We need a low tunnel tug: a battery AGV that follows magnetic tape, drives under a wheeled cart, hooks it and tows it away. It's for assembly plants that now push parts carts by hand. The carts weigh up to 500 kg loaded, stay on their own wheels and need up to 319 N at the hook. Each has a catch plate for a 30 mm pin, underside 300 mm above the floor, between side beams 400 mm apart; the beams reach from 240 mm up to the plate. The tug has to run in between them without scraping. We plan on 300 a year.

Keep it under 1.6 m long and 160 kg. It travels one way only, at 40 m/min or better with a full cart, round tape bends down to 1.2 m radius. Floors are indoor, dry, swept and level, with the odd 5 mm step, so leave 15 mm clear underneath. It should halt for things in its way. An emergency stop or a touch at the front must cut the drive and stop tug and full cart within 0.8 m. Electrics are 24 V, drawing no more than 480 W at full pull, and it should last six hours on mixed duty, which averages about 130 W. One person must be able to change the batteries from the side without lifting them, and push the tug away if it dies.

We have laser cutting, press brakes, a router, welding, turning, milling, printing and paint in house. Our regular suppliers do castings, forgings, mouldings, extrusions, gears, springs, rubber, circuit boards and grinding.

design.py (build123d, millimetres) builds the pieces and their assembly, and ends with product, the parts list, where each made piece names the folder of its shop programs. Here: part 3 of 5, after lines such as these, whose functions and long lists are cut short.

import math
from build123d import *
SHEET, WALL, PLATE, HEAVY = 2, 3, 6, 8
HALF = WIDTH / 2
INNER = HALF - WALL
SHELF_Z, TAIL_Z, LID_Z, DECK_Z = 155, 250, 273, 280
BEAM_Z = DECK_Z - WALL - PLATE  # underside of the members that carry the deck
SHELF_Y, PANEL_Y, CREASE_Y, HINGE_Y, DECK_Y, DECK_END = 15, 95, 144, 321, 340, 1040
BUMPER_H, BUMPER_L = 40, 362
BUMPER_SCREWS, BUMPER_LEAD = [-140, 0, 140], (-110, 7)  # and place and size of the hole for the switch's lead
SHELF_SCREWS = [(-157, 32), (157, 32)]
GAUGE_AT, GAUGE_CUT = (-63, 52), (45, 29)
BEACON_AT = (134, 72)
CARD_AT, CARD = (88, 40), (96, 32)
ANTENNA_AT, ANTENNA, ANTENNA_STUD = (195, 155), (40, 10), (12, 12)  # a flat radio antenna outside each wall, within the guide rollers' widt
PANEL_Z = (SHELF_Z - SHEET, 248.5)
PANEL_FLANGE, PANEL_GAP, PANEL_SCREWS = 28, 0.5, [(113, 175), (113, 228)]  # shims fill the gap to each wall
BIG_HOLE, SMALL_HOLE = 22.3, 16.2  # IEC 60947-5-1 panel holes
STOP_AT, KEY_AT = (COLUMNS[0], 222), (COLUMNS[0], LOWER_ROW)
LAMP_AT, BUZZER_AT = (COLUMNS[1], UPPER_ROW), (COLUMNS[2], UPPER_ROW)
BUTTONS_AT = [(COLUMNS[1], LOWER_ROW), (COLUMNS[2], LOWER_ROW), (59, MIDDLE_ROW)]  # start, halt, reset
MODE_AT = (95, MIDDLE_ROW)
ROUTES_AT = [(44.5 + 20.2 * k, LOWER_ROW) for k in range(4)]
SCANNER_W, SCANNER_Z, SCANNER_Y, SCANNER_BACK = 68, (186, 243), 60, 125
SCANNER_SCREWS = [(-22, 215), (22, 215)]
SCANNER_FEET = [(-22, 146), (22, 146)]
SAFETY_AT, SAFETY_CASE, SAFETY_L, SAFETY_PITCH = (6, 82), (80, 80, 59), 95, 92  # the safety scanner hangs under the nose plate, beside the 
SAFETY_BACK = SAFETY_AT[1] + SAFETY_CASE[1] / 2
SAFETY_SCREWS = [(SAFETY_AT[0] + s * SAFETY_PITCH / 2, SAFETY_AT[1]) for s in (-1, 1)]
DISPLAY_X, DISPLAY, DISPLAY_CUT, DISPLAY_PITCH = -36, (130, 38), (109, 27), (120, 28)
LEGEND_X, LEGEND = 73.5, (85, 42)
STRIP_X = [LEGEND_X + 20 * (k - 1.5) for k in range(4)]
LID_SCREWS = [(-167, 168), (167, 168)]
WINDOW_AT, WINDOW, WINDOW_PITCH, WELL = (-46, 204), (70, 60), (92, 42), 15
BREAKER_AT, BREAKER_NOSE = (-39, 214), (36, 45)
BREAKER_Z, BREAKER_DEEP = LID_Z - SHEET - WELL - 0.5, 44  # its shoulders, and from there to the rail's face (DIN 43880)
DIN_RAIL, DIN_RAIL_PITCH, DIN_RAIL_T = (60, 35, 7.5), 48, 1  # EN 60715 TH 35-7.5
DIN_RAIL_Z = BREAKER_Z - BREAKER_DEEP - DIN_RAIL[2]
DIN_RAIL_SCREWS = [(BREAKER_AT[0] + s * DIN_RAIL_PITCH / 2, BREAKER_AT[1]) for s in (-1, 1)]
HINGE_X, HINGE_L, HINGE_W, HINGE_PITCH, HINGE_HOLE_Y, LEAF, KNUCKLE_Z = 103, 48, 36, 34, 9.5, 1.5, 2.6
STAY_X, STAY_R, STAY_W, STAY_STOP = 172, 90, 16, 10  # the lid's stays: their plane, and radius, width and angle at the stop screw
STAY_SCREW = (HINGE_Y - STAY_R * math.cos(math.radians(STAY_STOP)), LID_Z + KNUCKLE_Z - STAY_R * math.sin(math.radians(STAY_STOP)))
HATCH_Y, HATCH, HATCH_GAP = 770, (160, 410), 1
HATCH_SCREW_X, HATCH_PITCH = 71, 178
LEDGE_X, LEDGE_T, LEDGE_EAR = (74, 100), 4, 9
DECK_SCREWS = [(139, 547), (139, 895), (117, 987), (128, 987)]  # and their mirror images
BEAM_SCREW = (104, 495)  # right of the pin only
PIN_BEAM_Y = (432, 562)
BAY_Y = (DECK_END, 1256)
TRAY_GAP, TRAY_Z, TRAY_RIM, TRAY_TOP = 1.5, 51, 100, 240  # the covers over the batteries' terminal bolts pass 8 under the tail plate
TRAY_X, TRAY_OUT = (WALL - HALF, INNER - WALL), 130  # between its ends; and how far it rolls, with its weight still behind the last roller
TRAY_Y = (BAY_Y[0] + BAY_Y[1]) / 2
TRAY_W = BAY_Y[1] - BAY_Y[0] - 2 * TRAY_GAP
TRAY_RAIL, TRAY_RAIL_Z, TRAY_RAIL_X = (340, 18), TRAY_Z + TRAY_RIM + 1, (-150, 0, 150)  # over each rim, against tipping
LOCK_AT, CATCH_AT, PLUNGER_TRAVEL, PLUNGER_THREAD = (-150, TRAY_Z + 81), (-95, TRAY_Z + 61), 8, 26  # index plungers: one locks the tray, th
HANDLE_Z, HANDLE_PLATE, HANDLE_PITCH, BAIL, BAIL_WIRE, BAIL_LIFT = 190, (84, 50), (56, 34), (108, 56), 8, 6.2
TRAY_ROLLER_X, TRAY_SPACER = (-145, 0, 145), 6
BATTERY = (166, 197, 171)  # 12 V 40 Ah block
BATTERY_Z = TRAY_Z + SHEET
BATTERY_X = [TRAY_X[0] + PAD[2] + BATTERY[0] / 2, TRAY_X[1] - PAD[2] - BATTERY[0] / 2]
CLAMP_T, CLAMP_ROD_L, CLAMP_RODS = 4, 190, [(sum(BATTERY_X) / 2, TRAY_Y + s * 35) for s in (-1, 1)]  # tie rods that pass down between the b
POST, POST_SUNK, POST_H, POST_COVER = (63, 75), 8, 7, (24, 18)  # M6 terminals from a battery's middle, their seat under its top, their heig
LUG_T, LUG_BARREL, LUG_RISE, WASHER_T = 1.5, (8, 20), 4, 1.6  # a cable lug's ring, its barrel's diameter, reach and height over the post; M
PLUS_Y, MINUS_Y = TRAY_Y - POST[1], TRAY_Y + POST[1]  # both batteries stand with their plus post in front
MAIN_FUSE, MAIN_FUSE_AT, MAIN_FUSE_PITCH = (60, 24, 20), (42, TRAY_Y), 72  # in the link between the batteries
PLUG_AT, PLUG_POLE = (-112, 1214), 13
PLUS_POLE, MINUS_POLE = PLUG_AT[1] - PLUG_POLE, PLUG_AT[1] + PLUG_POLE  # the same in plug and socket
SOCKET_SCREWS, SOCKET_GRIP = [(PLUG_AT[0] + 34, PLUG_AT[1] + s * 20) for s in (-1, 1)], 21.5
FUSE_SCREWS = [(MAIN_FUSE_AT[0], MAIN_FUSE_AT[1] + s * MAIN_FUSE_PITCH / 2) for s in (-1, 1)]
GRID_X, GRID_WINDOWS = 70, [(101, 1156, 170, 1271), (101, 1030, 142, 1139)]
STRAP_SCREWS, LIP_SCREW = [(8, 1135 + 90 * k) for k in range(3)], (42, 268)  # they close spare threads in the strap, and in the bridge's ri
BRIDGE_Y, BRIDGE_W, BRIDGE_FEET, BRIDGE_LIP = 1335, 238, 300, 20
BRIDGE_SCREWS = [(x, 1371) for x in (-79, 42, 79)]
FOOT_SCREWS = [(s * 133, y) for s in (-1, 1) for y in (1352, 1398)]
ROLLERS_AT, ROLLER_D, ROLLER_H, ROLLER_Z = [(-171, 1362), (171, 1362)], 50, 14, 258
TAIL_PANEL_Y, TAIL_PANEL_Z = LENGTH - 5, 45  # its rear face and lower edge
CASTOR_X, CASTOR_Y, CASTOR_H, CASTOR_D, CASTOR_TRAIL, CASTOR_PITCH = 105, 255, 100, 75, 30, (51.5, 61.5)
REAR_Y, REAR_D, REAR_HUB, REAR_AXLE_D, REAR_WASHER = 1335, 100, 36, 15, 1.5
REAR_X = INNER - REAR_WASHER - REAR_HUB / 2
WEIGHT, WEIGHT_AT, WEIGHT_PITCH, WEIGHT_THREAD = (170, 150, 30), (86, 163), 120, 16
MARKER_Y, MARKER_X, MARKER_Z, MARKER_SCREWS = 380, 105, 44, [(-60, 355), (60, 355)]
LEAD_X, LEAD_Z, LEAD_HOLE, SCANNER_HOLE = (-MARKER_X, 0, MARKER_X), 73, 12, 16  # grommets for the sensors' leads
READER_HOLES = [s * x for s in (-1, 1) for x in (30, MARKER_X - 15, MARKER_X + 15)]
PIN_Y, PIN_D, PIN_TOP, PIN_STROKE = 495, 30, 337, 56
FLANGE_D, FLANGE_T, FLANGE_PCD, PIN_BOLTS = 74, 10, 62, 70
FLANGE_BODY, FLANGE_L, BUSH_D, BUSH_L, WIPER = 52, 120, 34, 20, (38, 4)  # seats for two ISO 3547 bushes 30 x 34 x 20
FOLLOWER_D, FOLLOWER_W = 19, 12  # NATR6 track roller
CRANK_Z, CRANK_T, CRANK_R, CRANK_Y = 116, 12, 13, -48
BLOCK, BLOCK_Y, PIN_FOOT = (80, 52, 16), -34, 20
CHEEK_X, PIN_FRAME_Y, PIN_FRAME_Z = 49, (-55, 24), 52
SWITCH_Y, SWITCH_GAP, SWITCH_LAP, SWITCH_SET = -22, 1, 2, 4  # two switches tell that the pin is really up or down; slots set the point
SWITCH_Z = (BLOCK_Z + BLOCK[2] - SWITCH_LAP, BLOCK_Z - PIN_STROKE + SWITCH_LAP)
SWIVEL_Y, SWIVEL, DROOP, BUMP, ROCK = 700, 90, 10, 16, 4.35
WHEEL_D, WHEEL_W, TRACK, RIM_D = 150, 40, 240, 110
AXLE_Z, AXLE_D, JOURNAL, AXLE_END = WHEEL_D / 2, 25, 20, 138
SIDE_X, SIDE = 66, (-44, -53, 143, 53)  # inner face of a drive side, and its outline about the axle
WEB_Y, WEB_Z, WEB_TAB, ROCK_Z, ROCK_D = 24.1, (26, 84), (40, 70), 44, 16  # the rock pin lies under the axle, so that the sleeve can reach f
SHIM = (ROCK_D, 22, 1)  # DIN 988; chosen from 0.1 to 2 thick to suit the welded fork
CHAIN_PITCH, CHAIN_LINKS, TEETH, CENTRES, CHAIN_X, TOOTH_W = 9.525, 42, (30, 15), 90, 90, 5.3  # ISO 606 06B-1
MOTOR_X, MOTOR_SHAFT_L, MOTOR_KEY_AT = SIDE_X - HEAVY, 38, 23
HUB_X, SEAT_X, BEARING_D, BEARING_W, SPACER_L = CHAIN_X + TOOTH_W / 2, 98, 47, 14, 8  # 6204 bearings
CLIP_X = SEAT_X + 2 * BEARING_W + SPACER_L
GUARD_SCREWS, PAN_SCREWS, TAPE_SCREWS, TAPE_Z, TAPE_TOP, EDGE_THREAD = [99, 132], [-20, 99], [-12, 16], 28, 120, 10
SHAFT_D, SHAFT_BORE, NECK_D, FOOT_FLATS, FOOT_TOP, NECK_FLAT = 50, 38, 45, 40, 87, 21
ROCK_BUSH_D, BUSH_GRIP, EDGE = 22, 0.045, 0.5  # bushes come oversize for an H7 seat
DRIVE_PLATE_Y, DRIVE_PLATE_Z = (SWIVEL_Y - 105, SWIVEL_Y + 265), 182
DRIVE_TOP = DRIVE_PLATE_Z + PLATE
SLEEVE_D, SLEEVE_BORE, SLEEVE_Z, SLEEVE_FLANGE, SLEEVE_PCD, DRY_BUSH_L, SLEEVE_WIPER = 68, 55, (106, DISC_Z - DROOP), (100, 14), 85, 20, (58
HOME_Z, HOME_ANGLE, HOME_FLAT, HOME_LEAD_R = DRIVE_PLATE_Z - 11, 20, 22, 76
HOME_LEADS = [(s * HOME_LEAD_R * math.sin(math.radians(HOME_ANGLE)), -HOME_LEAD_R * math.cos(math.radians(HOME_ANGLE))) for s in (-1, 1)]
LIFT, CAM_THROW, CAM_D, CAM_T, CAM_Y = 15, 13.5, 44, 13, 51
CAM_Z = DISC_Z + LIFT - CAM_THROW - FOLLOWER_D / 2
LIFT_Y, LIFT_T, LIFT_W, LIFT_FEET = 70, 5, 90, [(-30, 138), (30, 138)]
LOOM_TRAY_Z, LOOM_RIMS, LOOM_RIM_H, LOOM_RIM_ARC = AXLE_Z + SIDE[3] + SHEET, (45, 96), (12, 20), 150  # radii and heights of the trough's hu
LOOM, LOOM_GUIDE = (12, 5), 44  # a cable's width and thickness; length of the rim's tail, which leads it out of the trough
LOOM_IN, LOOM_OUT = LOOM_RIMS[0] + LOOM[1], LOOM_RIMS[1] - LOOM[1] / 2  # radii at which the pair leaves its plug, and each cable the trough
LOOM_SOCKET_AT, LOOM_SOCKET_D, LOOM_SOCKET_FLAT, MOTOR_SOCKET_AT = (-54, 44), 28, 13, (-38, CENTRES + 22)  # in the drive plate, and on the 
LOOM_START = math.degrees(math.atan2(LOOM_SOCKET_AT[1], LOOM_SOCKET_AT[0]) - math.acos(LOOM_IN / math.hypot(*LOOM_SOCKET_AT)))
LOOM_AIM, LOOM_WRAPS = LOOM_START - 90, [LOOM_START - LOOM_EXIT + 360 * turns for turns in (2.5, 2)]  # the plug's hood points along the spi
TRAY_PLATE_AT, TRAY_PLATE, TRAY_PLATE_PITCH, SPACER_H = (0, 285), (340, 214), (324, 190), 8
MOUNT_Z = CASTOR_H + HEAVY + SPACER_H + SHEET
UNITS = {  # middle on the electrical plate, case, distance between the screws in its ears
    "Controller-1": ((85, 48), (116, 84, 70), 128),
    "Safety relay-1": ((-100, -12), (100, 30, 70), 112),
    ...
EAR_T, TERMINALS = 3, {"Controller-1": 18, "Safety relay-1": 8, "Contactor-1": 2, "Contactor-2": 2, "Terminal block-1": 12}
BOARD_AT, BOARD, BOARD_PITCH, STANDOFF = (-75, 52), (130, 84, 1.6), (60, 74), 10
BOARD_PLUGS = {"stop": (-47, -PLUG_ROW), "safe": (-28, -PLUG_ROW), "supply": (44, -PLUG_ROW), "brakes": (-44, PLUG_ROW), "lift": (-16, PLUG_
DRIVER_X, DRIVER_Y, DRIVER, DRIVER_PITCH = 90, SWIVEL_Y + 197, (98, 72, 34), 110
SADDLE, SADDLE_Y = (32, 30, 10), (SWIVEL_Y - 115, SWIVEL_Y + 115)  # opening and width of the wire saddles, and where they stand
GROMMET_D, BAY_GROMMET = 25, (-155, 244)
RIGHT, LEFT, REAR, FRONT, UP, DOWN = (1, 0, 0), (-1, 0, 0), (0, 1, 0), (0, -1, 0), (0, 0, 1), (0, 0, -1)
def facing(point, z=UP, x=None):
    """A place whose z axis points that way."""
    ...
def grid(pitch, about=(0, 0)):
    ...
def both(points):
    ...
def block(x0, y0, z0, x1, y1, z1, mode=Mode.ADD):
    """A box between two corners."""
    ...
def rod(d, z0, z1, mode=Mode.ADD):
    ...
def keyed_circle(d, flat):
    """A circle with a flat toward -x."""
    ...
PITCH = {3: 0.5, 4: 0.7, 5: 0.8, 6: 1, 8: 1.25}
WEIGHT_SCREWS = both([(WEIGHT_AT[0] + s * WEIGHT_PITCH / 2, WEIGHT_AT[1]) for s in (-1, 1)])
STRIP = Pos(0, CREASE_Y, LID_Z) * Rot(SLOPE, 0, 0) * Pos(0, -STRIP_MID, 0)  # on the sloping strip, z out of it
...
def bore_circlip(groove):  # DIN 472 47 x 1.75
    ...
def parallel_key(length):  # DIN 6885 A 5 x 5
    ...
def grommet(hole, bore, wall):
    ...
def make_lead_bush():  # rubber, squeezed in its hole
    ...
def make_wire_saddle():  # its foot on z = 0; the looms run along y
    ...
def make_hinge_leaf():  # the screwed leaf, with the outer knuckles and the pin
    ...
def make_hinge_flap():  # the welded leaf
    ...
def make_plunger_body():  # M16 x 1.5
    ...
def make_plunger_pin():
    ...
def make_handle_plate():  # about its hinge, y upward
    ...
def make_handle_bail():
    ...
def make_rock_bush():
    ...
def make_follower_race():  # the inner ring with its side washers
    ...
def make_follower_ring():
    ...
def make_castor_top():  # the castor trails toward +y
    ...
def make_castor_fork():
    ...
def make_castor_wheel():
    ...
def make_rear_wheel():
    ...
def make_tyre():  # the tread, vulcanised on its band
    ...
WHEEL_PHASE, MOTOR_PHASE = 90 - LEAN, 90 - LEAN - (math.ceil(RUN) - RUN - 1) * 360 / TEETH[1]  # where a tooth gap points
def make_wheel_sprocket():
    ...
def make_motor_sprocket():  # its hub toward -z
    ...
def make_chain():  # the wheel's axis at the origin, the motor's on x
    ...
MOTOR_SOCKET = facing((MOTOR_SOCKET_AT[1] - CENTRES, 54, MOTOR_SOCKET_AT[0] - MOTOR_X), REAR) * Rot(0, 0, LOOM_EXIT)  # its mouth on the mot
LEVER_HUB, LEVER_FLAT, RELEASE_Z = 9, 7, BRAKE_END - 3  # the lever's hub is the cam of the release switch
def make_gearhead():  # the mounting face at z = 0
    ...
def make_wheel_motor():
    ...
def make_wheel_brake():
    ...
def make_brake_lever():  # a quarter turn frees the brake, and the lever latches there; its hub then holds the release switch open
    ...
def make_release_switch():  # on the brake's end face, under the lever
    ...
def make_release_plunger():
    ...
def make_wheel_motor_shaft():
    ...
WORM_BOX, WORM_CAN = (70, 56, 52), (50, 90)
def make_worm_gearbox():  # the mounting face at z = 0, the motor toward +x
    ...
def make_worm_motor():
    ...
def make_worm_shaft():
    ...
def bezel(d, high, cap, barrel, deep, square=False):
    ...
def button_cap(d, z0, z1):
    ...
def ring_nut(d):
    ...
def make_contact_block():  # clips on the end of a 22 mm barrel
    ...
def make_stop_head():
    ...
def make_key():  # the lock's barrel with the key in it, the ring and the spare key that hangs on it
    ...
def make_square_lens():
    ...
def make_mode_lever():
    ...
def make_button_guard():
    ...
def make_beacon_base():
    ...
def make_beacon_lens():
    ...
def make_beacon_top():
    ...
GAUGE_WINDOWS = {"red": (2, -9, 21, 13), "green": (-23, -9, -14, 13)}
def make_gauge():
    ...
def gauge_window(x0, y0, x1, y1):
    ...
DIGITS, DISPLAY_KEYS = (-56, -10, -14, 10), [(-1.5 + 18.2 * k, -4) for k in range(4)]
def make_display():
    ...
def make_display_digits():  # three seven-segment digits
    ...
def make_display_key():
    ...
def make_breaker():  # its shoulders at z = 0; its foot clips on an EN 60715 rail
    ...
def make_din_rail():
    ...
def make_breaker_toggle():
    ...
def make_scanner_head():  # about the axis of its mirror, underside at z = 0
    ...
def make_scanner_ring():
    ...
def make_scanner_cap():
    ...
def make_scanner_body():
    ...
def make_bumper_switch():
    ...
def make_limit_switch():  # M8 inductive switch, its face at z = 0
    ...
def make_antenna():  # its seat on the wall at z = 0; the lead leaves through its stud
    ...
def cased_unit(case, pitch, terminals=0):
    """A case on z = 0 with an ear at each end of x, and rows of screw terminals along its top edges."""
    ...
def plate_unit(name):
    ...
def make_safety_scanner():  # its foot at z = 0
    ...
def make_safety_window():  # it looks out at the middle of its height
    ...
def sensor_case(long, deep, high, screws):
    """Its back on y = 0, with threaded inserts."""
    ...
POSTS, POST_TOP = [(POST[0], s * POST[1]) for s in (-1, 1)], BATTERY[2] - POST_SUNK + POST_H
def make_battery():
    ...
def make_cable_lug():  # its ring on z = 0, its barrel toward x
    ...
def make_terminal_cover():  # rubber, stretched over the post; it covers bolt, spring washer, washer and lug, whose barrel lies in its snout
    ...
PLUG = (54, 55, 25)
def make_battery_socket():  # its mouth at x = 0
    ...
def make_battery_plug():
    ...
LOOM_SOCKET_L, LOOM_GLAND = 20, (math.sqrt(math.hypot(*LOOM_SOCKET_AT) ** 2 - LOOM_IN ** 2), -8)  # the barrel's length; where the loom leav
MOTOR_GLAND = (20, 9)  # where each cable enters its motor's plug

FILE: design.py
def make_motor_plug():  # angled, with a push-pull latch; its hood toward +x is moulded over the cable
    (reach, z), (wide, thick) = MOTOR_GLAND, LOOM
    with BuildPart() as plug:
        rod(22, 0, z + wide / 2 + 2)
        block(0, -thick / 2 - 3, 0, reach, thick / 2 + 3, z + wide / 2 + 2)
        fillet(plug.edges().group_by(Axis.Z)[-1], 2)
        extrude(keyed_circle(16, 7), -8.5)
    return plug.part


# ======== Places

def on_panel(at, out=0):
    return facing((at[0], PANEL_Y - out, at[1]), FRONT)


def on_strip(x, y=0, out=0):
    return STRIP * Pos(x, y, out)


def upright(points, z, y0=0):
    return [Pos(x, y + y0, z) for x, y in points]


def hanging(points, z, y0=0):
    return [facing((x, y + y0, z), DOWN) for x, y in points]


HANDS = (-1, 1)  # left, right
BATTERY_TOP = BATTERY_Z + BATTERY[2]
CLAMP_TOP = BATTERY_TOP + CLAMP_T
FLIP = Rot(180, 0, 0)
HINGES = [Pos(s * HINGE_X, HINGE_Y, LID_Z) for s in HANDS]
CASTORS, REAR_AXLE = [Pos(s * CASTOR_X, CASTOR_Y, CASTOR_H) for s in HANDS], facing((0, REAR_Y, REAR_D / 2), RIGHT)
REAR_ENDS = [facing((0, REAR_Y, REAR_D / 2), way) for way in (LEFT, RIGHT)]
SCANNER = Pos(0, SCANNER_Y, SCANNER_Z[0])
SAFETY = facing((*SAFETY_AT, SHELF_Z - SHEET - PLATE), DOWN)
BEACON, GAUGE, BREAKER, CONNECTOR = Pos(*BEACON_AT, SHELF_Z), Pos(*GAUGE_AT, SHELF_Z), Pos(*BREAKER_AT, BREAKER_Z), Pos(*PLUG_AT, CLAMP_TOP)
ROLLER_SEAT = TAIL_Z + STUD_RISE
TRAY_AXLES = [facing((x, y, z), way) for y, way in zip(BAY_Y, (REAR, FRONT)) for x, z in TRAY_ROLLERS]
TRAY_RAILS = [facing((0, y, TRAY_RAIL_SCREWS[0][1]), way, across) for y, way, across in ((BAY_Y[0] + PLATE, REAR, LEFT), (BAY_Y[1] - PLATE, FRONT, RIGHT))]
TRAY_ENDS = [facing((x, TRAY_Y, TRAY_Z), way, across) for x, way, across in zip(TRAY_X, (LEFT, RIGHT), (FRONT, REAR))]
HANDLES = [end * Pos(0, HANDLE_Z - TRAY_Z, WALL) for end in TRAY_ENDS]
PLUNGERS = [facing((x, BAY_Y[1] + PLUNGER_THREAD, z), REAR) for x, z in (LOCK_AT, CATCH_AT)]
PAD_Y, PAD_Z = 65, (TRAY_Z + 51, TRAY_Z + 28)  # on the tray's ends, and on its sides
PADS = [*[facing((x, TRAY_Y + s * PAD_Y, PAD_Z[0]), way) for x, way in zip(TRAY_X, (RIGHT, LEFT)) for s in HANDS],
        *[facing((x, TRAY_Y + s * (TRAY_W / 2 - SHEET), PAD_Z[1]), (0, -s, 0), UP) for s in HANDS for x in BATTERY_X]]
TERMINALS_AT = [Location((x + POST[0], y, BATTERY_Z + POST_TOP), turn)  # plus left and right, then minus; x along the cable
                for x, y, turn in zip(BATTERY_X * 2, (PLUS_Y, PLUS_Y, MINUS_Y, MINUS_Y), (90, 180, 0, 180))]
ANTENNAS = [facing((s * HALF, *ANTENNA_AT), (s, 0, 0)) for s in HANDS]
SADDLES = [facing((x, y, z), way, across) for x, z, way, across in ((-INNER, 216, RIGHT, UP), (INNER, 240, LEFT, UP), (-149, BEAM_Z, DOWN, RIGHT)) for y in SADDLE_Y]
MOUNT = Pos(*TRAY_PLATE_AT, MOUNT_Z)
BOARD_Z = STANDOFF - SHEET
FLANGE_Z = BEAM_Z + FLANGE_T
PIN_DRIVE, PIN_CRANK = facing((0, PIN_Y + PIN_FRAME_Y[0], CRANK_Z), REAR, UP), facing((0, PIN_Y + CRANK_Y, CRANK_Z), REAR, UP)
SWITCHES = [facing((BLOCK[0] / 2 + SWITCH_GAP, PIN_Y + SWITCH_Y, z), RIGHT) for z in SWITCH_Z]
SWIVEL_AT = Pos(0, SWIVEL_Y, 0)
SIDES = [SWIVEL_AT * Rot(0, 0, turn) * facing((0, 0, AXLE_Z), RIGHT) for turn in (180, 0)]  # z runs outward, x toward the side's motor
WHEELS = [side * Rot(0, 0, WHEEL_PHASE) for side in SIDES]
MOTORS = [side * Pos(CENTRES, 0, MOTOR_X) for side in SIDES]
MOTOR_PLUGS = [motor * MOTOR_SOCKET for motor in MOTORS]
DRAW_SCREWS = [side * facing((SIDE[2], 0, MOTOR_X + HEAVY / 2), RIGHT, DOWN) for side in SIDES]
ROTORS = [motor * Rot(0, 0, MOTOR_PHASE) for motor in MOTORS]
BEARING_X = (SEAT_X, CLIP_X - BEARING_W)
TAPE_Y = SWIVEL_Y - SIDE[2]
ROCK_PIN = facing((0, SWIVEL_Y - WEB_Y - HEAVY, ROCK_Z), REAR)
ROCK_SHIMS = [*[facing((0, SWIVEL_Y + s * (FOOT_FLATS / 2 + 3), ROCK_Z), (0, s, 0)) for s in HANDS], facing((0, SWIVEL_Y + WEB_Y + HEAVY, ROCK_Z), REAR)]
HOME_SWITCHES = [SWIVEL_AT * radial(way, SHAFT_D / 2 + SWITCH_GAP, HOME_Z) for way in HOME_WAYS]
LOOM_SOCKET = SWIVEL_AT * Location((*LOOM_SOCKET_AT, DRIVE_PLATE_Z), LOOM_AIM)
LOOM_FLOOR = LOOM_TRAY_Z + SHEET
LOOM_Z = LOOM_FLOOR + LOOM[0] / 2

LIFT_DRIVE, LIFT_ROTOR = [facing((0, SWIVEL_Y + LIFT_Y, CAM_Z), FRONT, x) for x in (RIGHT, UP)]
CAM = facing((0, SWIVEL_Y + CAM_Y + CAM_T, CAM_Z), FRONT, UP)


# ======== Short forms for the product's lists

def copies(name, count, first=1):
    return [f"{name}-{k}" for k in range(first, first + count)]


def one(*names, number=1):
    return [f"{name}-{number}" for name in names]


def made(name, material, finish, **more):
    return {name: {"folder": name.lower().replace(" ", "_"), "material": material, "finish": finish, **more}}


def standard(size, finish, *names):
    return {name: {"bought": size, "finish": finish} for name in names}


def unit(sold_as, *parts):
    """The parts of a bought unit: name, material, finish, grams and any threads."""
    return {name: {"bought": sold_as, "material": material, "finish": finish, "grams": grams, **({"threads": threads} if threads else {})} for name, material, finish, grams, *threads in parts}


def thread(d, pitch, start, end, male=False):
    return {"male": male, "d": d, "pitch": pitch, "from": list(start), "to": list(end)}


def axial(d, pitch, z0, z1, male=False):
    return thread(d, pitch, (0, 0, z0), (0, 0, z1), male)


def inserts(d, points, way):
    return [thread(d, PITCH[d], p, Vector(p) + Vector(way)) for p in points]


def joined(how, piece, *others):
    return [[piece, other, how] for other in others]


def paired(how, these, those):
    return [[a, b, how] for a, b in zip(these, those)]


def hinge(name, on, at, axis, moves=None, **more):
    return {"name": name, "type": "hinge", "on": on, "moves": moves or name, "at": list(at), "axis": list(axis), **more}


def put(names, way=None, travel=30, **more):
    return {"put": [names] if isinstance(names, str) else names, **({"from": list(way), "travel": travel} if way else {}), **more}


def group(name, way, travel, *steps, **more):
    return [{"group": name, "steps": list(steps)}, put("@" + name, way, travel, **more)]


# ======== Cables. From 4 mm they have two or more cores, but for the red and black ones of the battery rail

RED, POWER, SIGNAL = "red plastic", "black rubber", "grey plastic"
WALL_X = INNER - 14  # the looms lie along the walls, inside the lid's stays, power on the left and signals on the right
DRIVER_TOP, DRIVER_SIDE = DRIVE_TOP + DRIVER[2] - 8, DRIVE_TOP + 18


def run(d, body, *corners):
    """A cable's points where it is laid straight from corner to corner, with bends of four diameters."""
    corners = [Vector(c) for c in corners]
    ways = [(b - a).normalized() for a, b in zip(corners, corners[1:])]
    points = [(corners[0], ways[0])]
    for corner, a, b in zip(corners[1:], ways, ways[1:]):
        reach = 4 * d * math.tan(math.radians(a.get_angle(b)) / 2)
        points += [(corner - a * reach, a), (corner + b * reach, b)]
    return [[body, list(p), list(way)] for p, way in points + [(corners[-1], ways[-1])]]


def cable(d, finish, *stretches):
    """Each stretch is a body and the corners on it; between two stretches the cable hangs in a slack loop."""
    return {"d": d, "finish": finish, "through": [point for stretch in stretches for point in run(d, *stretch)]}


def fixed(d, finish, *corners):
    return cable(d, finish, ("frame", *corners))


def over(point, z):
    return Vector(point.X, point.Y, z)


def rising(start, z):
    return start, over(start, z)


def falling(end, z):
    return over(end, z), end


def link(d, finish, start, end, z, *via):
    """Up from one terminal, across at the height z, and down to the other."""
    return fixed(d, finish, *rising(start, z), *[(x, y, z) for x, y in via], *falling(end, z))


def top_of(name, dx=0, dy=0, down=0):
    (x, y), case, _ = UNITS[name]
    return Vector(TRAY_PLATE_AT) + Vector(x + dx, y + dy, MOUNT_Z + case[2] - down)


def terminal(name, k, row=-1):
    """A unit's k-th terminal from the left, in its front or rear row."""
    (long, wide, _), ways = UNITS[name][1], TERMINALS[name]
    return top_of(name, (k - (ways - 1) / 2) * (long - 8) / ways, row * (wide - 10) / 2, 8)


def plug(name):
    return Vector(TRAY_PLATE_AT) + Vector(BOARD_AT) + Vector(*BOARD_PLUGS[name], MOUNT_Z + BOARD_Z + BOARD[2])


def tray_cables():
    """In series: the socket's plus pole, the left battery from plus to minus, the fuse, the right battery from plus to minus, the socket's minus pole."""
    low, high, lug = BATTERY_Z + POST_TOP + LUG_RISE, CLAMP_TOP + 12, LUG_BARREL[1] / 2 + 2
    (left, right), socket_x, (fuse_x, fuse_y), end = [x + POST[0] for x in BATTERY_X], PLUG_AT[0] + PLUG[0] - 6, MAIN_FUSE_AT, MAIN_FUSE[0] / 2
    return [
        cable(5, RED, ("tray", (socket_x, PLUS_POLE, high), (left - 6, PLUS_POLE, high), (left - 6, PLUS_Y + 75, high), (left, PLUS_Y + 32, low), (left, PLUS_Y + lug, low))),
        cable(5, POWER, ("tray", (left + lug, MINUS_Y, low), (left + 32, MINUS_Y, low), (fuse_x, MINUS_Y, low + 4), (fuse_x, fuse_y + end + 15, high), (fuse_x, fuse_y + end, high))),
        cable(5, RED, ("tray", (fuse_x, fuse_y - end, high), (fuse_x, fuse_y - end - 15, high), (fuse_x, PLUS_Y, low + 2), (GRID_X, PLUS_Y, low), (right - lug, PLUS_Y, low))),
        cable(5, POWER, ("tray", (right - lug, MINUS_Y, low), (GRID_X + 10, MINUS_Y, low), (fuse_x + 8, MINUS_Y + 16, low), (left + 15, MINUS_Y + 16, high), (left - 20, MINUS_POLE, high), (socket_x, MINUS_POLE, high))),
    ]


def supply_cables():
    """From the plug, in a bight that lets the tray roll out, to the breaker on the lid, and on to contactors and fuses."""
    plug_x, plug_z, (hole_x, hole_z) = PLUG_AT[0] - 24, CLAMP_TOP + 12, BAY_GROMMET
    (minus, plus), (feed, out), z = [BREAKER_AT[0] + s * 9 for s in HANDS], [BREAKER_AT[1] + s * 34 for s in (1, -1)], BREAKER_Z - 30
    return [
        *[cable(5, colour, ("tray", (plug_x, pole, plug_z), (dx - 162, pole, plug_z), (dx - 162, TRAY_Y - 6 + dx, plug_z - 6), (dx - 90, TRAY_Y - 6 + dx, plug_z - 10), (dx - 90, TRAY_Y - 30, plug_z - 10)),
                ("frame", (hole_x + dx, BAY_Y[0] + 15, hole_z), (hole_x + dx, y, hole_z), (x, y, hole_z - 14 + dx), (x, 355, 178), (x, 320, 178)),
                ("lid", (x, feed + 20, z), (x, feed, z))) for colour, pole, dx, y, x in ((RED, PLUS_POLE, 3.5, 404, plus), (POWER, MINUS_POLE, -3.5, 397, minus))],
        cable(5, RED, ("lid", (plus, out, z), (plus, out - 21, z), (22, out - 21, z + 14), (22, 285, z + 14)),
              ("frame", (14, 345, 235), (14, 345, 194), (-28, 250, 194), (-33, 198, 194), (-110, 198, 194), *falling(terminal("Contactor-1", 0), 194))),
        cable(5, POWER, ("lid", (minus, out, z), (minus, out - 28, z), (29, out - 28, z + 14), (29, 285, z + 14)), ("frame", (22, 352, 228), (22, 352, 186), *falling(terminal("Terminal block-1", 0, 1), 186))),
        link(5, RED, terminal("Contactor-1", 1, 1), terminal("Contactor-2", 0, 1), 187),
        link(5, RED, terminal("Contactor-2", 1), top_of("Driver fuses-1", -20, -4), 187),
        link(5, POWER, terminal("Terminal block-1", 1), top_of("Driver fuses-1", 18), 165),
        link(3, RED, terminal("Contactor-1", 1), top_of("Fuse holder-1", -18, -4), 181),
        link(3, RED, top_of("Fuse holder-1", 18, 4), terminal("Terminal block-1", 4), 156, (-30, 200)),
    ]


def nose_cables():
    def sensed(k, *corners):
        """To the controller's rear row, rising behind it."""
        end, last = terminal("Controller-1", k, 1), Vector(corners[-1])
        return fixed(4, SIGNAL, *corners, (end.X, last.Y, last.Z), (end.X, last.Y, 197), *falling(end, 197))

    motor_y, studs = PIN_Y + PIN_FRAME_Y[0] - WORM_BOX[2] / 2, [(antenna * Pos(0, 0, -ANTENNA_STUD[1])).position for antenna in ANTENNAS]
    return [
        link(4, POWER, terminal("Terminal block-1", 5, 1), plug("supply"), 157, (15, 255), (-31, 255)),
        link(4, POWER, terminal("Terminal block-1", 6, 1), terminal("Controller-1", 0), 197),
        link(4, POWER, plug("safe") + (2.5, 0), terminal("Safety relay-1", 7, 1), 197),
        *[link(4, POWER, terminal("Safety relay-1", 3 + k), top_of(f"Contactor-{k}"), 197) for k in (1, 2)],
        link(5, SIGNAL, plug("control"), terminal("Controller-1", 0, 1), 212),
        link(4, SIGNAL, top_of("Radio-1", 10), terminal("Controller-1", 16), 197),
        fixed(3, POWER, studs[0], studs[0] + (18, 0), *[(x, y, 158) for x, y in ((-135, 175), (70, 175), (84, 232))], *falling(top_of("Radio-1", -20, -6), 158)),  # coaxial
        fixed(3, POWER, studs[1], studs[1] - (16, 0), *falling(top_of("Radio-1", 22, -6), studs[1].Z)),
        link(4, SIGNAL, top_of("Alarm-1", 0, 10), terminal("Controller-1", 15), 197),
        link(4, POWER, plug("pin"), Vector(-16, motor_y, CRANK_Z + WORM_BOX[0] / 2 + WORM_CAN[1]), 260),
        sensed(5, (WORM_BOX[1] / 2, motor_y + 6, CRANK_Z + 24)),
        *[sensed(k, (switch * Pos(0, 0, 34)).position) for k, switch in enumerate(SWITCHES, 11)],
        *[sensed(k, (x, MARKER_Y - 16, MARKER_Z + high), (x, MARKER_Y - 16, LEAD_Z), (x, MARKER_Y + back, LEAD_Z)) for k, x, high, back in ((2, -MARKER_X, 10, 29), (4, 0, 12, 22), (6, MARKER_X, 10, 22))],
        *[fixed(4, SIGNAL, (switch * Pos(0, 0, 34)).position, *rising(Vector(x, SWIVEL_Y + y, HOME_Z), 205), (end.X, SWIVEL_Y - ahead, 205), *falling(end, 205))
          for switch, (x, y), end, ahead in zip(HOME_SWITCHES, HOME_LEADS, [terminal("Controller-1", k, 1) for k in (8, 9)], (155, 135))],
    ]


def drive_cables():
    """On the frame. Those of the drive unit end in the loom's socket."""
    inner, outer, lift_y = DRIVER_X - DRIVER[1] / 2 + 5, DRIVER_X + DRIVER[1] / 2, SWIVEL_Y + LIFT_Y + WORM_BOX[2] / 2
    feeds, socket = [top_of("Driver fuses-1", dx, 7) for dx in (-10, 0)], LOOM_SOCKET.position + (0, 0, LOOM_SOCKET_L)
    return [
        fixed(7, POWER, *rising(feeds[0], 170), (feeds[0].X, 336, 170), (-WALL_X, 336, 170), (-WALL_X, SADDLE_Y[0] - 20, DRIVER_SIDE), (-WALL_X, DRIVER_Y - 30, DRIVER_SIDE), (-outer, DRIVER_Y - 30, DRIVER_SIDE)),
        fixed(7, POWER, *rising(feeds[1], 170), (feeds[1].X, 344, 170), (8 - WALL_X, 344, 170), (8 - WALL_X, SADDLE_Y[0] - 20, 215), (8 - WALL_X, DRIVER_Y + 85, 215), (DRIVER_X + 22, DRIVER_Y + 85, DRIVER_SIDE),
              (DRIVER_X + 22, DRIVER_Y + DRIVER[0] / 2, DRIVER_SIDE)),
        link(7, POWER, Vector(-inner, DRIVER_Y - 40, DRIVER_TOP), socket + (-4, 4), 246),
        link(7, POWER, Vector(inner, DRIVER_Y - 40, DRIVER_TOP), socket + (4, 4), 246, (socket.X + 4, DRIVER_Y - 40)),
        link(4, POWER, plug("brakes"), socket + (-5, -4), 222, (-WALL_X, 440), (-WALL_X, socket.Y - 4)),
        link(4, POWER, terminal("Safety relay-1", 0, 1), socket + (-10, 1), 228, (-WALL_X, 440), (-WALL_X, socket.Y + 1)),  # both channels, to the brakes' release switches
        link(4, SIGNAL, terminal("Controller-1", 15, 1), socket + (2, -6), 232, (WALL_X, 440), (WALL_X, SWIVEL_Y - 85), (-90, SWIVEL_Y - 85), (-90, socket.Y - 6)),
        link(4, SIGNAL, terminal("Controller-1", 16, 1), Vector(outer - 5, DRIVER_Y + 22, DRIVER_TOP), 238, (WALL_X, 430), (WALL_X, DRIVER_Y + 22)),
        link(4, SIGNAL, terminal("Controller-1", 17, 1), Vector(-inner, DRIVER_Y + 40, DRIVER_TOP), 244, (WALL_X, 420), (WALL_X, DRIVER_Y + 40)),
        fixed(5, POWER, *rising(plug("lift"), 254), (-140, 450, 254), (-140, lift_y, CAM_Z + 10), (-WORM_BOX[0] / 2, lift_y, CAM_Z + 10)),
        fixed(4, SIGNAL, *rising(terminal("Controller-1", 14, 1), 250), (WALL_X, 450, 250), (WALL_X, lift_y + 45, 250), (20, lift_y + 45, CAM_Z + 20), (20, lift_y + WORM_BOX[2] / 2, CAM_Z + 20)),
    ]


def loom_cable(k):
    """A flat cable from the plug under the drive plate: down into the trough, clockwise round it, and out to its motor."""
    wrap, first, top = LOOM_WRAPS[k], LOOM_IN + HANDS[k] * LOOM[1] / 2, DRIVE_PLATE_Z + LOOM_GLAND[1]

    def at(turn):
        z = LOOM_Z + (top - LOOM_Z) * (1 + math.cos(math.radians(min(turn, 180)))) / 2
        return Vector(first + (LOOM_OUT - first) * turn / wrap, 0, z).rotate(Axis.Z, LOOM_START - turn) + SWIVEL_AT.position

    spiral = [["frame" if turn <= 180 else "drive frame", list(at(turn)), list((at(turn + 1) - at(turn - 1)).normalized())] for turn in (*range(0, 181, 45), *range(270, round(wrap) - 20, 45))]
    return {"d": LOOM[1], "finish": POWER, "through": spiral + run(LOOM[1], "drive frame", at(wrap), (MOTOR_PLUGS[k] * Pos(MOTOR_GLAND[0], 0, MOTOR_GLAND[1])).position)}


def unit_cables():
    """On the drive unit. The leads of brake and release switch go to their motor's socket; the tape sensor's is moulded into the front motor's plug."""
    def on_motor(motor, *corners):
        return cable(3, POWER, ("drive frame", *[(motor * Pos(corner)).position for corner in corners]))

    (x, y, z), front = MOTOR_SOCKET.position + (0, -5.5, -12), over(MOTOR_PLUGS[0].position, LOOM_Z)
    sensor = Vector(front.X, TAPE_Y - WALL - SPACER_H - TAPE_SENSOR[1] / 2, TAPE_Z + TAPE_SENSOR[2])
    return [
        loom_cable(0), loom_cable(1),
        cable(4, SIGNAL, ("drive frame", *rising(sensor, LOOM_Z), front - (0, 11))),
        *[on_motor(motor, (x - 5, 25, z - 17), (x - 5, y, z - 17), (x - 5, y, z)) for motor in MOTORS],
        *[on_motor(motor, (10, -17, RELEASE_Z), (38, -17, RELEASE_Z), (38, -17, z - 17), (x + 5, y, z - 17), (x + 5, y, z)) for motor in MOTORS],
    ]


def panel_cables():
    def from_panel(at, deep, end, z, *via):
        return fixed(4, SIGNAL, (at[0], PANEL_Y + deep, at[1]), (at[0], PANEL_Y + deep + 17, at[1]), *[(x, y, z) for x, y in via], *falling(end, z))

    def entry(k):
        return terminal("Controller-1", k)

    lead_z, bumper_z, (stop_x, stop_z), (reset_x, reset_z) = SCANNER_Z[0] + 12, SHELF_Z - BUMPER_H / 2, STOP_AT, BUTTONS_AT[2]
    return [
        from_panel((stop_x - 5, stop_z), 49, terminal("Safety relay-1", 1), stop_z), from_panel((stop_x + 5, stop_z + 8), 49, plug("stop"), stop_z + 8),
        from_panel((reset_x - 5, reset_z + 13), 50, terminal("Safety relay-1", 2), 204, (20, 245), (-10, 263)),
        from_panel(KEY_AT, 50, terminal("Terminal block-1", 6), 176, (-90, 180), (-20, 190)),
        from_panel(LAMP_AT, 30, entry(2), 203, (20, 147), (30, 190)), from_panel(BUZZER_AT, 30, entry(3), 209, (25, 142), (36, 185)),
        from_panel(BUTTONS_AT[0], 50, entry(4), 197, (-50, 180), (45, 180)), from_panel(BUTTONS_AT[1], 50, entry(5), 197, (-15, 170), (58, 170)),
        from_panel((reset_x + 5, reset_z), 50, entry(7), 207), from_panel(MODE_AT, 22, entry(12), 207),
        *[from_panel(at, 21, entry(k), 197, (x, 230)) for at, k, x in zip(ROUTES_AT, (8, 9, 11, 13), (76, 86, 98, 112))],
        fixed(5, SIGNAL, (0, SCANNER_BACK, lead_z), (0, 150, lead_z), (0, 172, lead_z - 10), (48, 205, lead_z - 10), (69, 240, 216), *falling(entry(6), 216)),
        fixed(4, SIGNAL, (*BEACON_AT, SHELF_Z - 14), (*BEACON_AT, 124), (BEACON_AT[0] - 6, 169, 124), (BEACON_AT[0] - 6, 169, 203), *falling(entry(14), 203)),
        fixed(4, POWER, (GAUGE_AT[0], GAUGE_AT[1] + GAUGE_CUT[1] / 2, 137), (GAUGE_AT[0], 120, 137), (20, 170, 137), (30, 190, 165), *falling(terminal("Terminal block-1", 7), 165)),
        fixed(4, POWER, (BUMPER_LEAD[0], 6.2, bumper_z), (BUMPER_LEAD[0], 110, bumper_z), (-160, 170, bumper_z), (-160, 170, 205), *falling(terminal("Safety relay-1", 0), 205)),
        fixed(4, SIGNAL, (SAFETY_AT[0] - 10, SAFETY_BACK, 125), (SAFETY_AT[0] - 10, 165, 125), (-150, 168, 125), (-150, 168, 211), (-148, 255, 211), *falling(terminal("Safety relay-1", 1, 1), 211)),
        fixed(4, SIGNAL, (SAFETY_AT[0] + 10, SAFETY_BACK, 112), (SAFETY_AT[0] + 10, 165, 112), (142, 165, 112), (142, 165, 210), *falling(entry(17), 210)),
        *[cable(1.5, colour, ("lid", *[on_strip(x, y + dy, -deep).position for x, y, deep in ((at, 0, 21), (at, 0, 28 + 2 * n), (12 - 5 * n, 0, 28 + 2 * n), (12 - 5 * n, 0, 10))]))
          for n, at in enumerate(STRIP_X) for colour, dy in ((RED, 3), (POWER, -3))],
        cable(4, SIGNAL, ("lid", on_strip(14, 13, -6).position, on_strip(14, 28, -6).position, (38, 200, 262), (38, 285, 262)),
              ("frame", (38, 318, 248), (38, 405, 248), (38, 405, 213), *falling(terminal("Controller-1", 1, 1), 213))),  # a bight under the deck lets the lid open
    ]


if __name__ == "__main__":
    lid_lug, deck_rail, hatch_ledge, battery_pad, guide_roller, roller_stud = make_lid_lug(), make_deck_rail(), make_hatch_ledge(), make_battery_pad(), make_guide_roller(), make_roller_stud()
    pin_spring, drive_side, drive_web, axle_keeper, wheel_hub = make_pin_spring(), make_drive_side(), make_drive_web(), make_axle_keeper(), make_wheel_hub()
    bearing_spacer, chain_guard, chain_pan, pillar, lid_stay = make_bearing_spacer(), make_chain_guard(), make_chain_pan(), make_pillar(), make_lid_stay()
    m3x6, m4x8, m4x10, m5x8, m5x10, m5x12, m5x16 = [button_screw(*size) for size in ((3, 6), (4, 8), (4, 10), (5, 8), (5, 10), (5, 12), (5, 16))]
    m4x6, m4x16, m4x25, sunk_12, clamp_rod, clinch_6 = button_screw(4, 6), button_screw(4, 16), button_screw(4, 25), sunk_screw(4, 12), threaded_rod(6, CLAMP_ROD_L), clinch_nut(6)
    m6x10, m6x12, m6x16, m6x20, m6x25, m8x16, m8x30 = [button_screw(*size) for size in ((6, 10), (6, 12), (6, 16), (6, 20), (6, 25), (8, 16), (8, 30))]
    sunk_8, sunk_10, cap_5x12, cap_6x20, clinch_3 = sunk_screw(4, 8), sunk_screw(4, 10), cap_screw(5, 12), cap_screw(6, 20), clinch_nut(3)
    sunk_6x20, cap_4x20, cap_6x16 = sunk_screw(6, 20), cap_screw(4, 20), cap_screw(6, 16)
    bolt_6x12, bolt_12, bolt_16, bolt_50 = hex_bolt(6, 12), hex_bolt(8, 12), hex_bolt(8, 16), hex_bolt(8, 50)
    clinch_4, clinch_5, nut_6, nut_8, washer_6, washer_8, set_5x6 = clinch_nut(4), clinch_nut(5), hex_nut(6, 10, 5.2), hex_nut(8, 13, 4), tube(6.4, 12, WASHER_T), tube(8.4, 16, 1.6), set_screw(5, 6)
    lead_grommet, switch_grommet, wire_saddle = grommet(LEAD_HOLE, 8, WALL), grommet(LEAD_HOLE, 8, PLATE), make_wire_saddle()
    antenna, antenna_nut, cable_lug, spring_washer = make_antenna(), hex_nut(ANTENNA_STUD[0], 18, 6), make_cable_lug(), tube(6.1, 11.8, WASHER_T)
    loom_rim, motor_plate, motor_plug, release_switch, release_plunger = make_loom_rim(), make_motor_plate(), make_motor_plug(), make_release_switch(), make_release_plunger()
    shoulder_screw, hinge_leaf, hinge_flap, spacer, standoff = make_shoulder_screw(), make_hinge_leaf(), make_hinge_flap(), tube(5.3, 10, SPACER_H), tube(3, 4.2, STANDOFF)
    follower_race, follower_ring, tray_spacer = make_follower_race(), make_follower_ring(), tube(6.4, 15, TRAY_SPACER)
    rock_bush, dry_bush = make_rock_bush(), tube(SHAFT_D, SLEEVE_BORE + BUSH_GRIP, DRY_BUSH_L)
    inner_6201, outer_6201, inner_6204, outer_6204 = tube(12, 18.4, 10), tube(18.5, 32, 10), tube(JOURNAL, 28.6, BEARING_W), tube(28.7, BEARING_D, BEARING_W)
    axle_circlip, hub_circlip, motor_key = shaft_circlip(19, 1.2, 2.6, 4, 3.6), bore_circlip(49.5), parallel_key(20)
    castor_top, castor_fork, castor_wheel, rear_wheel, tyre, tyre_band = make_castor_top(), make_castor_fork(), make_castor_wheel(), make_rear_wheel(), make_tyre(), tube(RIM_D, BAND_D, WHEEL_W)
    wheel_sprocket, motor_sprocket, chain = make_wheel_sprocket(), make_motor_sprocket(), make_chain()
    gearhead, wheel_motor, wheel_brake, wheel_motor_shaft = make_gearhead(), make_wheel_motor(), make_wheel_brake(), make_wheel_motor_shaft()
    big_bezel, lamp_bezel, big_cap, big_nut, contact_block = bezel(29, 10, 23, 22, 18), bezel(29, 10, 23, 22, 30), button_cap(23, 1, 10.5), ring_nut(22), make_contact_block()
    small_bezel, square_bezel, small_cap, small_nut, square_lens = bezel(18, 5, 13, 16, 22), bezel(18, 5, 0, 16, 22, square=True), button_cap(13, 1, 7), ring_nut(16), make_square_lens()
    button_guard, display_key, limit_switch, battery, terminal_cover = make_button_guard(), make_display_key(), make_limit_switch(), make_battery(), make_terminal_cover()
    tray_end, tray_rail, traction_weight, handle_plate, handle_bail = make_tray_end(), make_tray_rail(), make_traction_weight(), make_handle_plate(), make_handle_bail()
    plunger_body, plunger_pin, plunger_nut, brake_lever = make_plunger_body(), make_plunger_pin(), hex_nut(16, 24, 8), make_brake_lever()
    worm_gearbox, worm_motor, worm_shaft, worm_key = make_worm_gearbox(), make_worm_motor(), make_worm_shaft(), parallel_key(12)
    pin_bush, rock_shim, panel_shim, contactor = tube(PIN_D + 0.06, BUSH_D + BUSH_GRIP, BUSH_L), tube(*SHIM), tube(5, 10, PANEL_GAP), plate_unit("Contactor-1")
    rear_race, rear_washer, rear_circlip = tube(REAR_AXLE_D + 0.04, 21, REAR_HUB), tube(REAR_AXLE_D + 0.1, 21, REAR_WASHER), shaft_circlip(14.3, 1, 2.2, 3.6, 3.2)
    driver, marker_sensor = cased_unit(DRIVER, DRIVER_PITCH, 10), sensor_case(44, 22, 20, (-15, 15))

    assembly = Compound(children=[
        facing((INNER, 0, 0), RIGHT) * make_right_wall(),  # Right wall-1
        facing((-HALF, 0, 0), RIGHT) * make_left_wall(),  # Left wall-1
        Pos(0, 0, SHELF_Z - SHEET - PLATE) * make_nose_plate(),  # Nose plate-1
        Pos(0, CASTOR_Y, CASTOR_H) * make_castor_plate(),  # Castor plate-1
        Pos(0, HINGE_Y, LID_Z - PLATE) * make_hinge_bar(),  # Hinge bar-1
        *[Location((x, y, LID_Z - SHEET - PLATE), (0, 0, turn)) * lid_lug for (x, y), turn in zip(LID_SCREWS, (180, 0))],  # Lid lug
        Pos(0, PIN_Y, BEAM_Z) * make_pin_beam(),  # Pin beam-1
        Location((-INNER, PIN_BEAM_Y[1], BEAM_Z + PLATE), (0, 180, 0)) * deck_rail,  # Deck rail-1
        Pos(INNER, PIN_BEAM_Y[1], BEAM_Z) * deck_rail,  # Deck rail-2
        Pos(0, SWIVEL_Y, DRIVE_PLATE_Z) * make_drive_plate(),  # Drive plate-1
        facing((0, BAY_Y[0], 0), FRONT) * make_front_bulkhead(),  # Front bulkhead-1
        facing((0, BAY_Y[1] + PLATE, 0), FRONT) * make_rear_bulkhead(),  # Rear bulkhead-1
        Pos(0, TRAY_Y, FLOOR_Z) * make_bay_floor(),  # Bay floor-1
        facing((0, TAIL_PANEL_Y, TAIL_PANEL_Z), FRONT) * make_tail_panel(),  # Tail panel-1
        Pos(0, BAY_Y[1], TAIL_Z - HEAVY) * make_tail_plate(),  # Tail plate-1
        Pos(0, DECK_END, BEAM_Z) * make_centre_strap(),  # Centre strap-1

        Pos(0, DECK_Y, DECK_Z) * make_deck(),  # Deck-1
        *[Location((s * HATCH_SCREW_X, HATCH_Y, DECK_Z - WALL - LEDGE_T), (0, 0, 90 - 90 * s)) * hatch_ledge for s in HANDS],  # Hatch ledge
        Pos(0, HATCH_Y, DECK_Z) * make_hatch(),  # Hatch-1
        *[p * sunk_10 for p in upright([*both(DECK_SCREWS), BEAM_SCREW], DECK_Z)],  # Deck screw
        *[p * sunk_8 for p in upright(HATCH_SCREWS, DECK_Z, HATCH_Y)],  # Hatch screw

        LID_ORIGIN * make_lid(),  # Lid-1
        *[facing((s * STAY_X, HINGE_Y, LID_Z + KNUCKLE_Z), RIGHT) * lid_stay for s in HANDS],  # Lid stay
        *[facing((s * INNER, *STAY_SCREW), (-s, 0, 0)) * clinch_5 for s in HANDS],  # Stay nut
        *[facing((s * HALF, *STAY_SCREW), (s, 0, 0)) * m5x12 for s in HANDS],  # Stay screw
        *[p * hinge_leaf for p in HINGES],  # Hinge leaf
        *[p * hinge_flap for p in HINGES],  # Hinge flap
        *[p * m5x8 for p in upright(HINGE_SCREWS, LID_Z + LEAF, HINGE_Y)],  # Hinge screw
        *[p * m6x10 for p in upright(LID_SCREWS, LID_Z)],  # Lid screw
        Pos(*WINDOW_AT, LID_Z - SHEET) * make_breaker_well(),  # Breaker well-1
        Pos(*WINDOW_AT, LID_Z - 2 * SHEET) * make_breaker_strap(),  # Breaker strap-1
        *[p * clinch_5 for p in hanging(grid(WINDOW_PITCH, WINDOW_AT), LID_Z - 3 * SHEET)],  # Well nut
        *[p * m5x10 for p in upright(grid(WINDOW_PITCH, WINDOW_AT), LID_Z)],  # Well screw
        Pos(*BREAKER_AT, DIN_RAIL_Z) * make_din_rail(),  # Breaker rail-1
        *[p * clinch_4 for p in hanging(DIN_RAIL_SCREWS, DIN_RAIL_Z - SHEET)],  # Breaker rail nut
        *[p * m4x6 for p in upright(DIN_RAIL_SCREWS, DIN_RAIL_Z + DIN_RAIL_T)],  # Breaker rail screw

        BREAKER * make_breaker(),  # Breaker-1
        BREAKER * make_breaker_toggle(),  # Breaker toggle-1
        on_strip(DISPLAY_X) * make_display(),  # Display-1
        on_strip(DISPLAY_X) * make_display_digits(),  # Display digits-1
        *[on_strip(DISPLAY_X + x, y, 2) * display_key for x, y in DISPLAY_KEYS],  # Display key
        *[on_strip(x, y, 2) * m3x6 for x, y in grid(DISPLAY_PITCH, (DISPLAY_X, 0))],  # Display screw
        *[on_strip(x, y, -SHEET) * FLIP * clinch_3 for x, y in grid(DISPLAY_PITCH, (DISPLAY_X, 0))],  # Display nut
        on_strip(LEGEND_X) * make_legend_plate(),  # Legend plate-1
        *[on_strip(x, 0, 1) * small_bezel for x in STRIP_X[:2]],  # Jog button
        *[on_strip(x, 0, 1) * small_cap for x in STRIP_X[:2]],  # Jog button cap
        *[on_strip(x, 0, 1) * square_bezel for x in STRIP_X[2:]],  # Status lamp
        *[on_strip(x, 0, 1) * square_lens for x in STRIP_X[2:]],  # Status lamp lens
        *[on_strip(x, 0, -SHEET) * FLIP * small_nut for x in STRIP_X],  # Strip nut

        Pos(0, SHELF_Y, SHELF_Z) * make_shelf(),  # Shelf-1
        *[p * m6x10 for p in upright(SHELF_SCREWS, SHELF_Z)],  # Shelf screw
        Pos(0, SHELF_Y, SHELF_Z - BUMPER_H / 2) * make_bumper(),  # Bumper-1
        facing((0, SHELF_Y - 2, SHELF_Z - BUMPER_H / 2), FRONT) * make_clamp_strip(),  # Clamp strip-1
        Pos(0, 2.2 + CONTACT_STRIP[1] / 2, SHELF_Z - BUMPER_H / 2) * make_bumper_switch(),  # Bumper switch-1
        *[facing((x, SHELF_Y + SHEET, SHELF_Z - BUMPER_H / 2), REAR) * m4x8 for x in BUMPER_SCREWS],  # Bumper screw
        facing((BUMPER_LEAD[0], SHELF_Y + SHEET, SHELF_Z - BUMPER_H / 2), REAR) * make_lead_bush(),  # Lead bush-1
        GAUGE * make_gauge(),  # Battery gauge-1
        GAUGE * gauge_window(*GAUGE_WINDOWS["red"]),  # Battery gauge window-1
        GAUGE * gauge_window(*GAUGE_WINDOWS["green"]),  # Battery gauge green window-1
        Pos(*CARD_AT, SHELF_Z) * make_card_cover(),  # Card cover-1
        BEACON * make_beacon_base(),  # Beacon base-1
        BEACON * make_beacon_lens(),  # Beacon lens-1
        BEACON * make_beacon_top(),  # Beacon top-1
        BEACON * Pos(0, 0, -SHEET) * FLIP * small_nut,  # Beacon nut-1

        Pos(0, PANEL_Y, PANEL_Z[0]) * make_front_panel(),  # Front panel-1
        *[facing((s * (INNER - PANEL_GAP - SHEET), y, z), (-s, 0, 0)) * clinch_4 for s in HANDS for y, z in PANEL_SCREWS],  # Panel nut
        *[facing((s * INNER, y, z), (-s, 0, 0)) * panel_shim for s in HANDS for y, z in PANEL_SCREWS],  # Panel shim
        *[facing((s * HALF, y, z), (s, 0, 0)) * sunk_8 for s in HANDS for y, z in PANEL_SCREWS],  # Panel screw
        on_panel(STOP_AT) * tube(BIG_HOLE, 52, 1),  # Stop disc-1
        on_panel(STOP_AT, 1) * bezel(30, 24, 20, 22, 18),  # Stop button-1
        on_panel(STOP_AT, 1) * make_stop_head(),  # Stop button head-1
        on_panel(STOP_AT, 1) * contact_block,  # Stop button contacts-1
        on_panel(KEY_AT) * bezel(29, 10, 19, 22, 18),  # Key switch-1
        on_panel(KEY_AT) * make_key(),  # Key-1
        on_panel(KEY_AT) * contact_block,  # Key switch contacts-1
        on_panel(LAMP_AT) * lamp_bezel,  # Power lamp-1
        on_panel(LAMP_AT) * big_cap,  # Power lamp lens-1
        on_panel(BUZZER_AT) * lamp_bezel,  # Buzzer-1
        on_panel(BUZZER_AT) * big_cap,  # Buzzer cap-1
        *[on_panel(at) * big_bezel for at in BUTTONS_AT],  # Push button
        on_panel(BUTTONS_AT[0]) * big_cap,  # Start cap-1
        on_panel(BUTTONS_AT[1]) * big_cap,  # Halt cap-1
        on_panel(BUTTONS_AT[2]) * big_cap,  # Reset cap-1
        *[on_panel(at) * contact_block for at in BUTTONS_AT],  # Push button contacts
        *[on_panel(at, -SHEET) * FLIP * big_nut for at in (STOP_AT, KEY_AT, LAMP_AT, BUZZER_AT, *BUTTONS_AT)],  # Fixing ring
        on_panel(MODE_AT) * square_bezel,  # Mode switch-1
        on_panel(MODE_AT) * make_mode_lever(),  # Mode switch lever-1
        *[on_panel(at) * button_guard for at in ROUTES_AT],  # Button guard
        *[on_panel(at, 1) * small_bezel for at in ROUTES_AT],  # Route button
        *[on_panel(at, 1) * small_cap for at in ROUTES_AT],  # Route button cap
        *[on_panel(at, -SHEET) * FLIP * small_nut for at in (MODE_AT, *ROUTES_AT)],  # Small fixing ring
        SCANNER * make_scanner_body(),  # Scanner-1
        SCANNER * make_scanner_head(),  # Scanner head-1
        SCANNER * make_scanner_ring(),  # Scanner ring-1
        SCANNER * make_scanner_cap(),  # Scanner cap-1
        Pos(0, SCANNER_BACK, SHELF_Z - SHEET) * make_scanner_bracket(),  # Scanner bracket-1
        *[facing((x, SCANNER_BACK + WALL, z), REAR) * m4x10 for x, z in SCANNER_SCREWS],  # Scanner screw
        *[p * m4x10 for p in upright(SCANNER_FEET, SHELF_Z - SHEET + WALL)],  # Scanner foot screw
        SAFETY * make_safety_scanner(),  # Safety scanner-1
        SAFETY * make_safety_window(),  # Safety scanner window-1
        *[p * m4x8 for p in hanging(SAFETY_SCREWS, SHELF_Z - SHEET - PLATE - EAR_T)],  # Safety scanner screw

        Pos(0, BRIDGE_Y, DECK_Z) * make_end_bridge(),  # End bridge-1
        *[p * m5x10 for p in upright(BRIDGE_SCREWS, DECK_Z)],  # Bridge screw
        facing((LIP_SCREW[0], BRIDGE_Y, LIP_SCREW[1]), FRONT) * m4x6,  # Lip screw-1
        *[p * m4x6 for p in upright(STRAP_SCREWS, BEAM_Z + PLATE)],  # Strap screw
        *[p * m6x12 for p in upright(FOOT_SCREWS, TAIL_Z + WALL)],  # Bridge foot screw
        *[p * roller_stud for p in upright(ROLLERS_AT, TAIL_Z)],  # Roller stud
        *[p * guide_roller for p in upright(ROLLERS_AT, ROLLER_Z)],  # Guide roller
        *[p * inner_6201 for p in upright(ROLLERS_AT, ROLLER_SEAT)],  # Roller bearing inner ring
        *[p * outer_6201 for p in upright(ROLLERS_AT, ROLLER_SEAT)],  # Roller bearing outer ring
        *[p * washer_8 for p in upright(ROLLERS_AT, ROLLER_SEAT + ROLLER_BEARING[2])],  # Roller washer
        *[p * m8x30 for p in upright(ROLLERS_AT, ROLLER_SEAT + ROLLER_BEARING[2] + 1.6)],  # Roller screw

        *[p * tray_spacer for p in TRAY_AXLES],  # Tray roller spacer
        *[p * Pos(0, 0, TRAY_SPACER) * follower_race for p in TRAY_AXLES],  # Tray roller race
        *[p * Pos(0, 0, TRAY_SPACER) * follower_ring for p in TRAY_AXLES],  # Tray roller
        *[p * Pos(0, 0, TRAY_SPACER + FOLLOWER_W) * m6x25 for p in TRAY_AXLES],  # Tray roller screw
        *[p * tray_rail for p in TRAY_RAILS],  # Tray rail
        *[p * Pos(x, 0, 0) * sunk_12 for p in TRAY_RAILS for x in TRAY_RAIL_X],  # Tray rail screw
        *[p * plunger_body for p in PLUNGERS],  # Tray plunger
        *[p * plunger_pin for p in PLUNGERS],  # Tray plunger pin
        *[p * Pos(0, 0, PLATE - PLUNGER_THREAD) * plunger_nut for p in PLUNGERS],  # Plunger nut
        Pos(0, TRAY_Y, TRAY_Z) * make_battery_tray(),  # Battery tray-1
        *[p * tray_end for p in TRAY_ENDS],  # Tray end
        *[p * handle_plate for p in HANDLES],  # Tray handle plate
        *[p * handle_bail for p in HANDLES],  # Tray handle
        *[p * q * clinch_5 for p in HANDLES for q in hanging(HANDLE_SCREWS, -WALL)],  # Handle nut
        *[p * q * m5x8 for p in HANDLES for q in upright(HANDLE_SCREWS, SHEET)],  # Handle screw
        *[p * battery_pad for p in PADS],  # Battery pad
        *[Pos(x, TRAY_Y, BATTERY_Z) * battery for x in BATTERY_X],  # Battery
        *[p * cable_lug for p in TERMINALS_AT],  # Cable lug
        *[p * Pos(0, 0, LUG_T) * washer_6 for p in TERMINALS_AT],  # Terminal washer
        *[p * Pos(0, 0, LUG_T + WASHER_T) * spring_washer for p in TERMINALS_AT],  # Terminal spring washer
        *[p * Pos(0, 0, LUG_T + 2 * WASHER_T) * bolt_6x12 for p in TERMINALS_AT],  # Terminal bolt
        *[p * Pos(0, 0, -POST_H) * terminal_cover for p in TERMINALS_AT[:2]],  # Plus terminal cover
        *[p * Pos(0, 0, -POST_H) * terminal_cover for p in TERMINALS_AT[2:]],  # Terminal cover
        Pos(0, TRAY_Y, BATTERY_TOP) * make_battery_clamp(),  # Battery clamp-1
        *[p * clamp_rod for p in upright(CLAMP_RODS, CLAMP_TOP + 8)],  # Clamp rod
        *[p * nut_6 for p in upright(CLAMP_RODS, CLAMP_TOP)],  # Clamp rod nut
        *[p * clinch_6 for p in hanging(CLAMP_RODS, TRAY_Z)],  # Clamp nut
        Location((*MAIN_FUSE_AT, CLAMP_TOP), 90) * cased_unit(MAIN_FUSE, MAIN_FUSE_PITCH),  # Main fuse-1
        *[p * m4x6 for p in upright(FUSE_SCREWS, CLAMP_TOP + EAR_T)],  # Main fuse screw
        *[p * m4x25 for p in upright(SOCKET_SCREWS, CLAMP_TOP + SOCKET_GRIP)],  # Socket screw
        CONNECTOR * make_battery_socket(),  # Battery socket-1
        CONNECTOR * make_battery_plug(),  # Battery plug-1

        *[p * castor_top for p in CASTORS],  # Castor top
        *[p * castor_fork for p in CASTORS],  # Castor fork
        *[p * facing((0, CASTOR_TRAIL, CASTOR_D / 2 - CASTOR_H), RIGHT) * castor_wheel for p in CASTORS],  # Castor wheel
        *[p * bolt_12 for p in hanging(CASTOR_BOLTS, CASTOR_H - 2.5, CASTOR_Y)],  # Castor bolt
        REAR_AXLE * make_rear_axle(),  # Rear axle-1
        REAR_AXLE * make_axle_tube(),  # Axle tube-1
        *[p * Pos(0, 0, REAR_X - REAR_HUB / 2) * rear_race for p in REAR_ENDS],  # Rear wheel race
        *[p * Pos(0, 0, REAR_X) * rear_wheel for p in REAR_ENDS],  # Rear wheel
        *[p * Pos(0, 0, x) * rear_washer for x in (INNER - REAR_WASHER, HALF) for p in REAR_ENDS],  # Rear wheel washer
        *[p * Pos(0, 0, REAR_CLIP_X) * rear_circlip for p in REAR_ENDS],  # Rear axle circlip
        *[facing((s * WEIGHT_AT[0], TAIL_PANEL_Y - WALL, WEIGHT_AT[1]), REAR) * traction_weight for s in HANDS],  # Traction weight
        *[facing((x, TAIL_PANEL_Y, z), REAR) * m8x16 for x, z in WEIGHT_SCREWS],  # Weight screw
        Pos(0, MARKER_Y, CASTOR_H) * make_marker_bracket(),  # Marker bracket-1
        *[p * m5x10 for p in hanging(MARKER_SCREWS, CASTOR_H - WALL)],  # Marker bracket screw
        Pos(0, MARKER_Y - WALL, MARKER_Z) * sensor_case(80, 36, 24, (-30, 30)),  # Tag reader-1
        *[Pos(s * MARKER_X, MARKER_Y - WALL, MARKER_Z) * marker_sensor for s in HANDS],  # Marker sensor
        *[facing((x, MARKER_Y, MARKER_Z), REAR) * m4x8 for x in READER_HOLES],  # Sensor screw
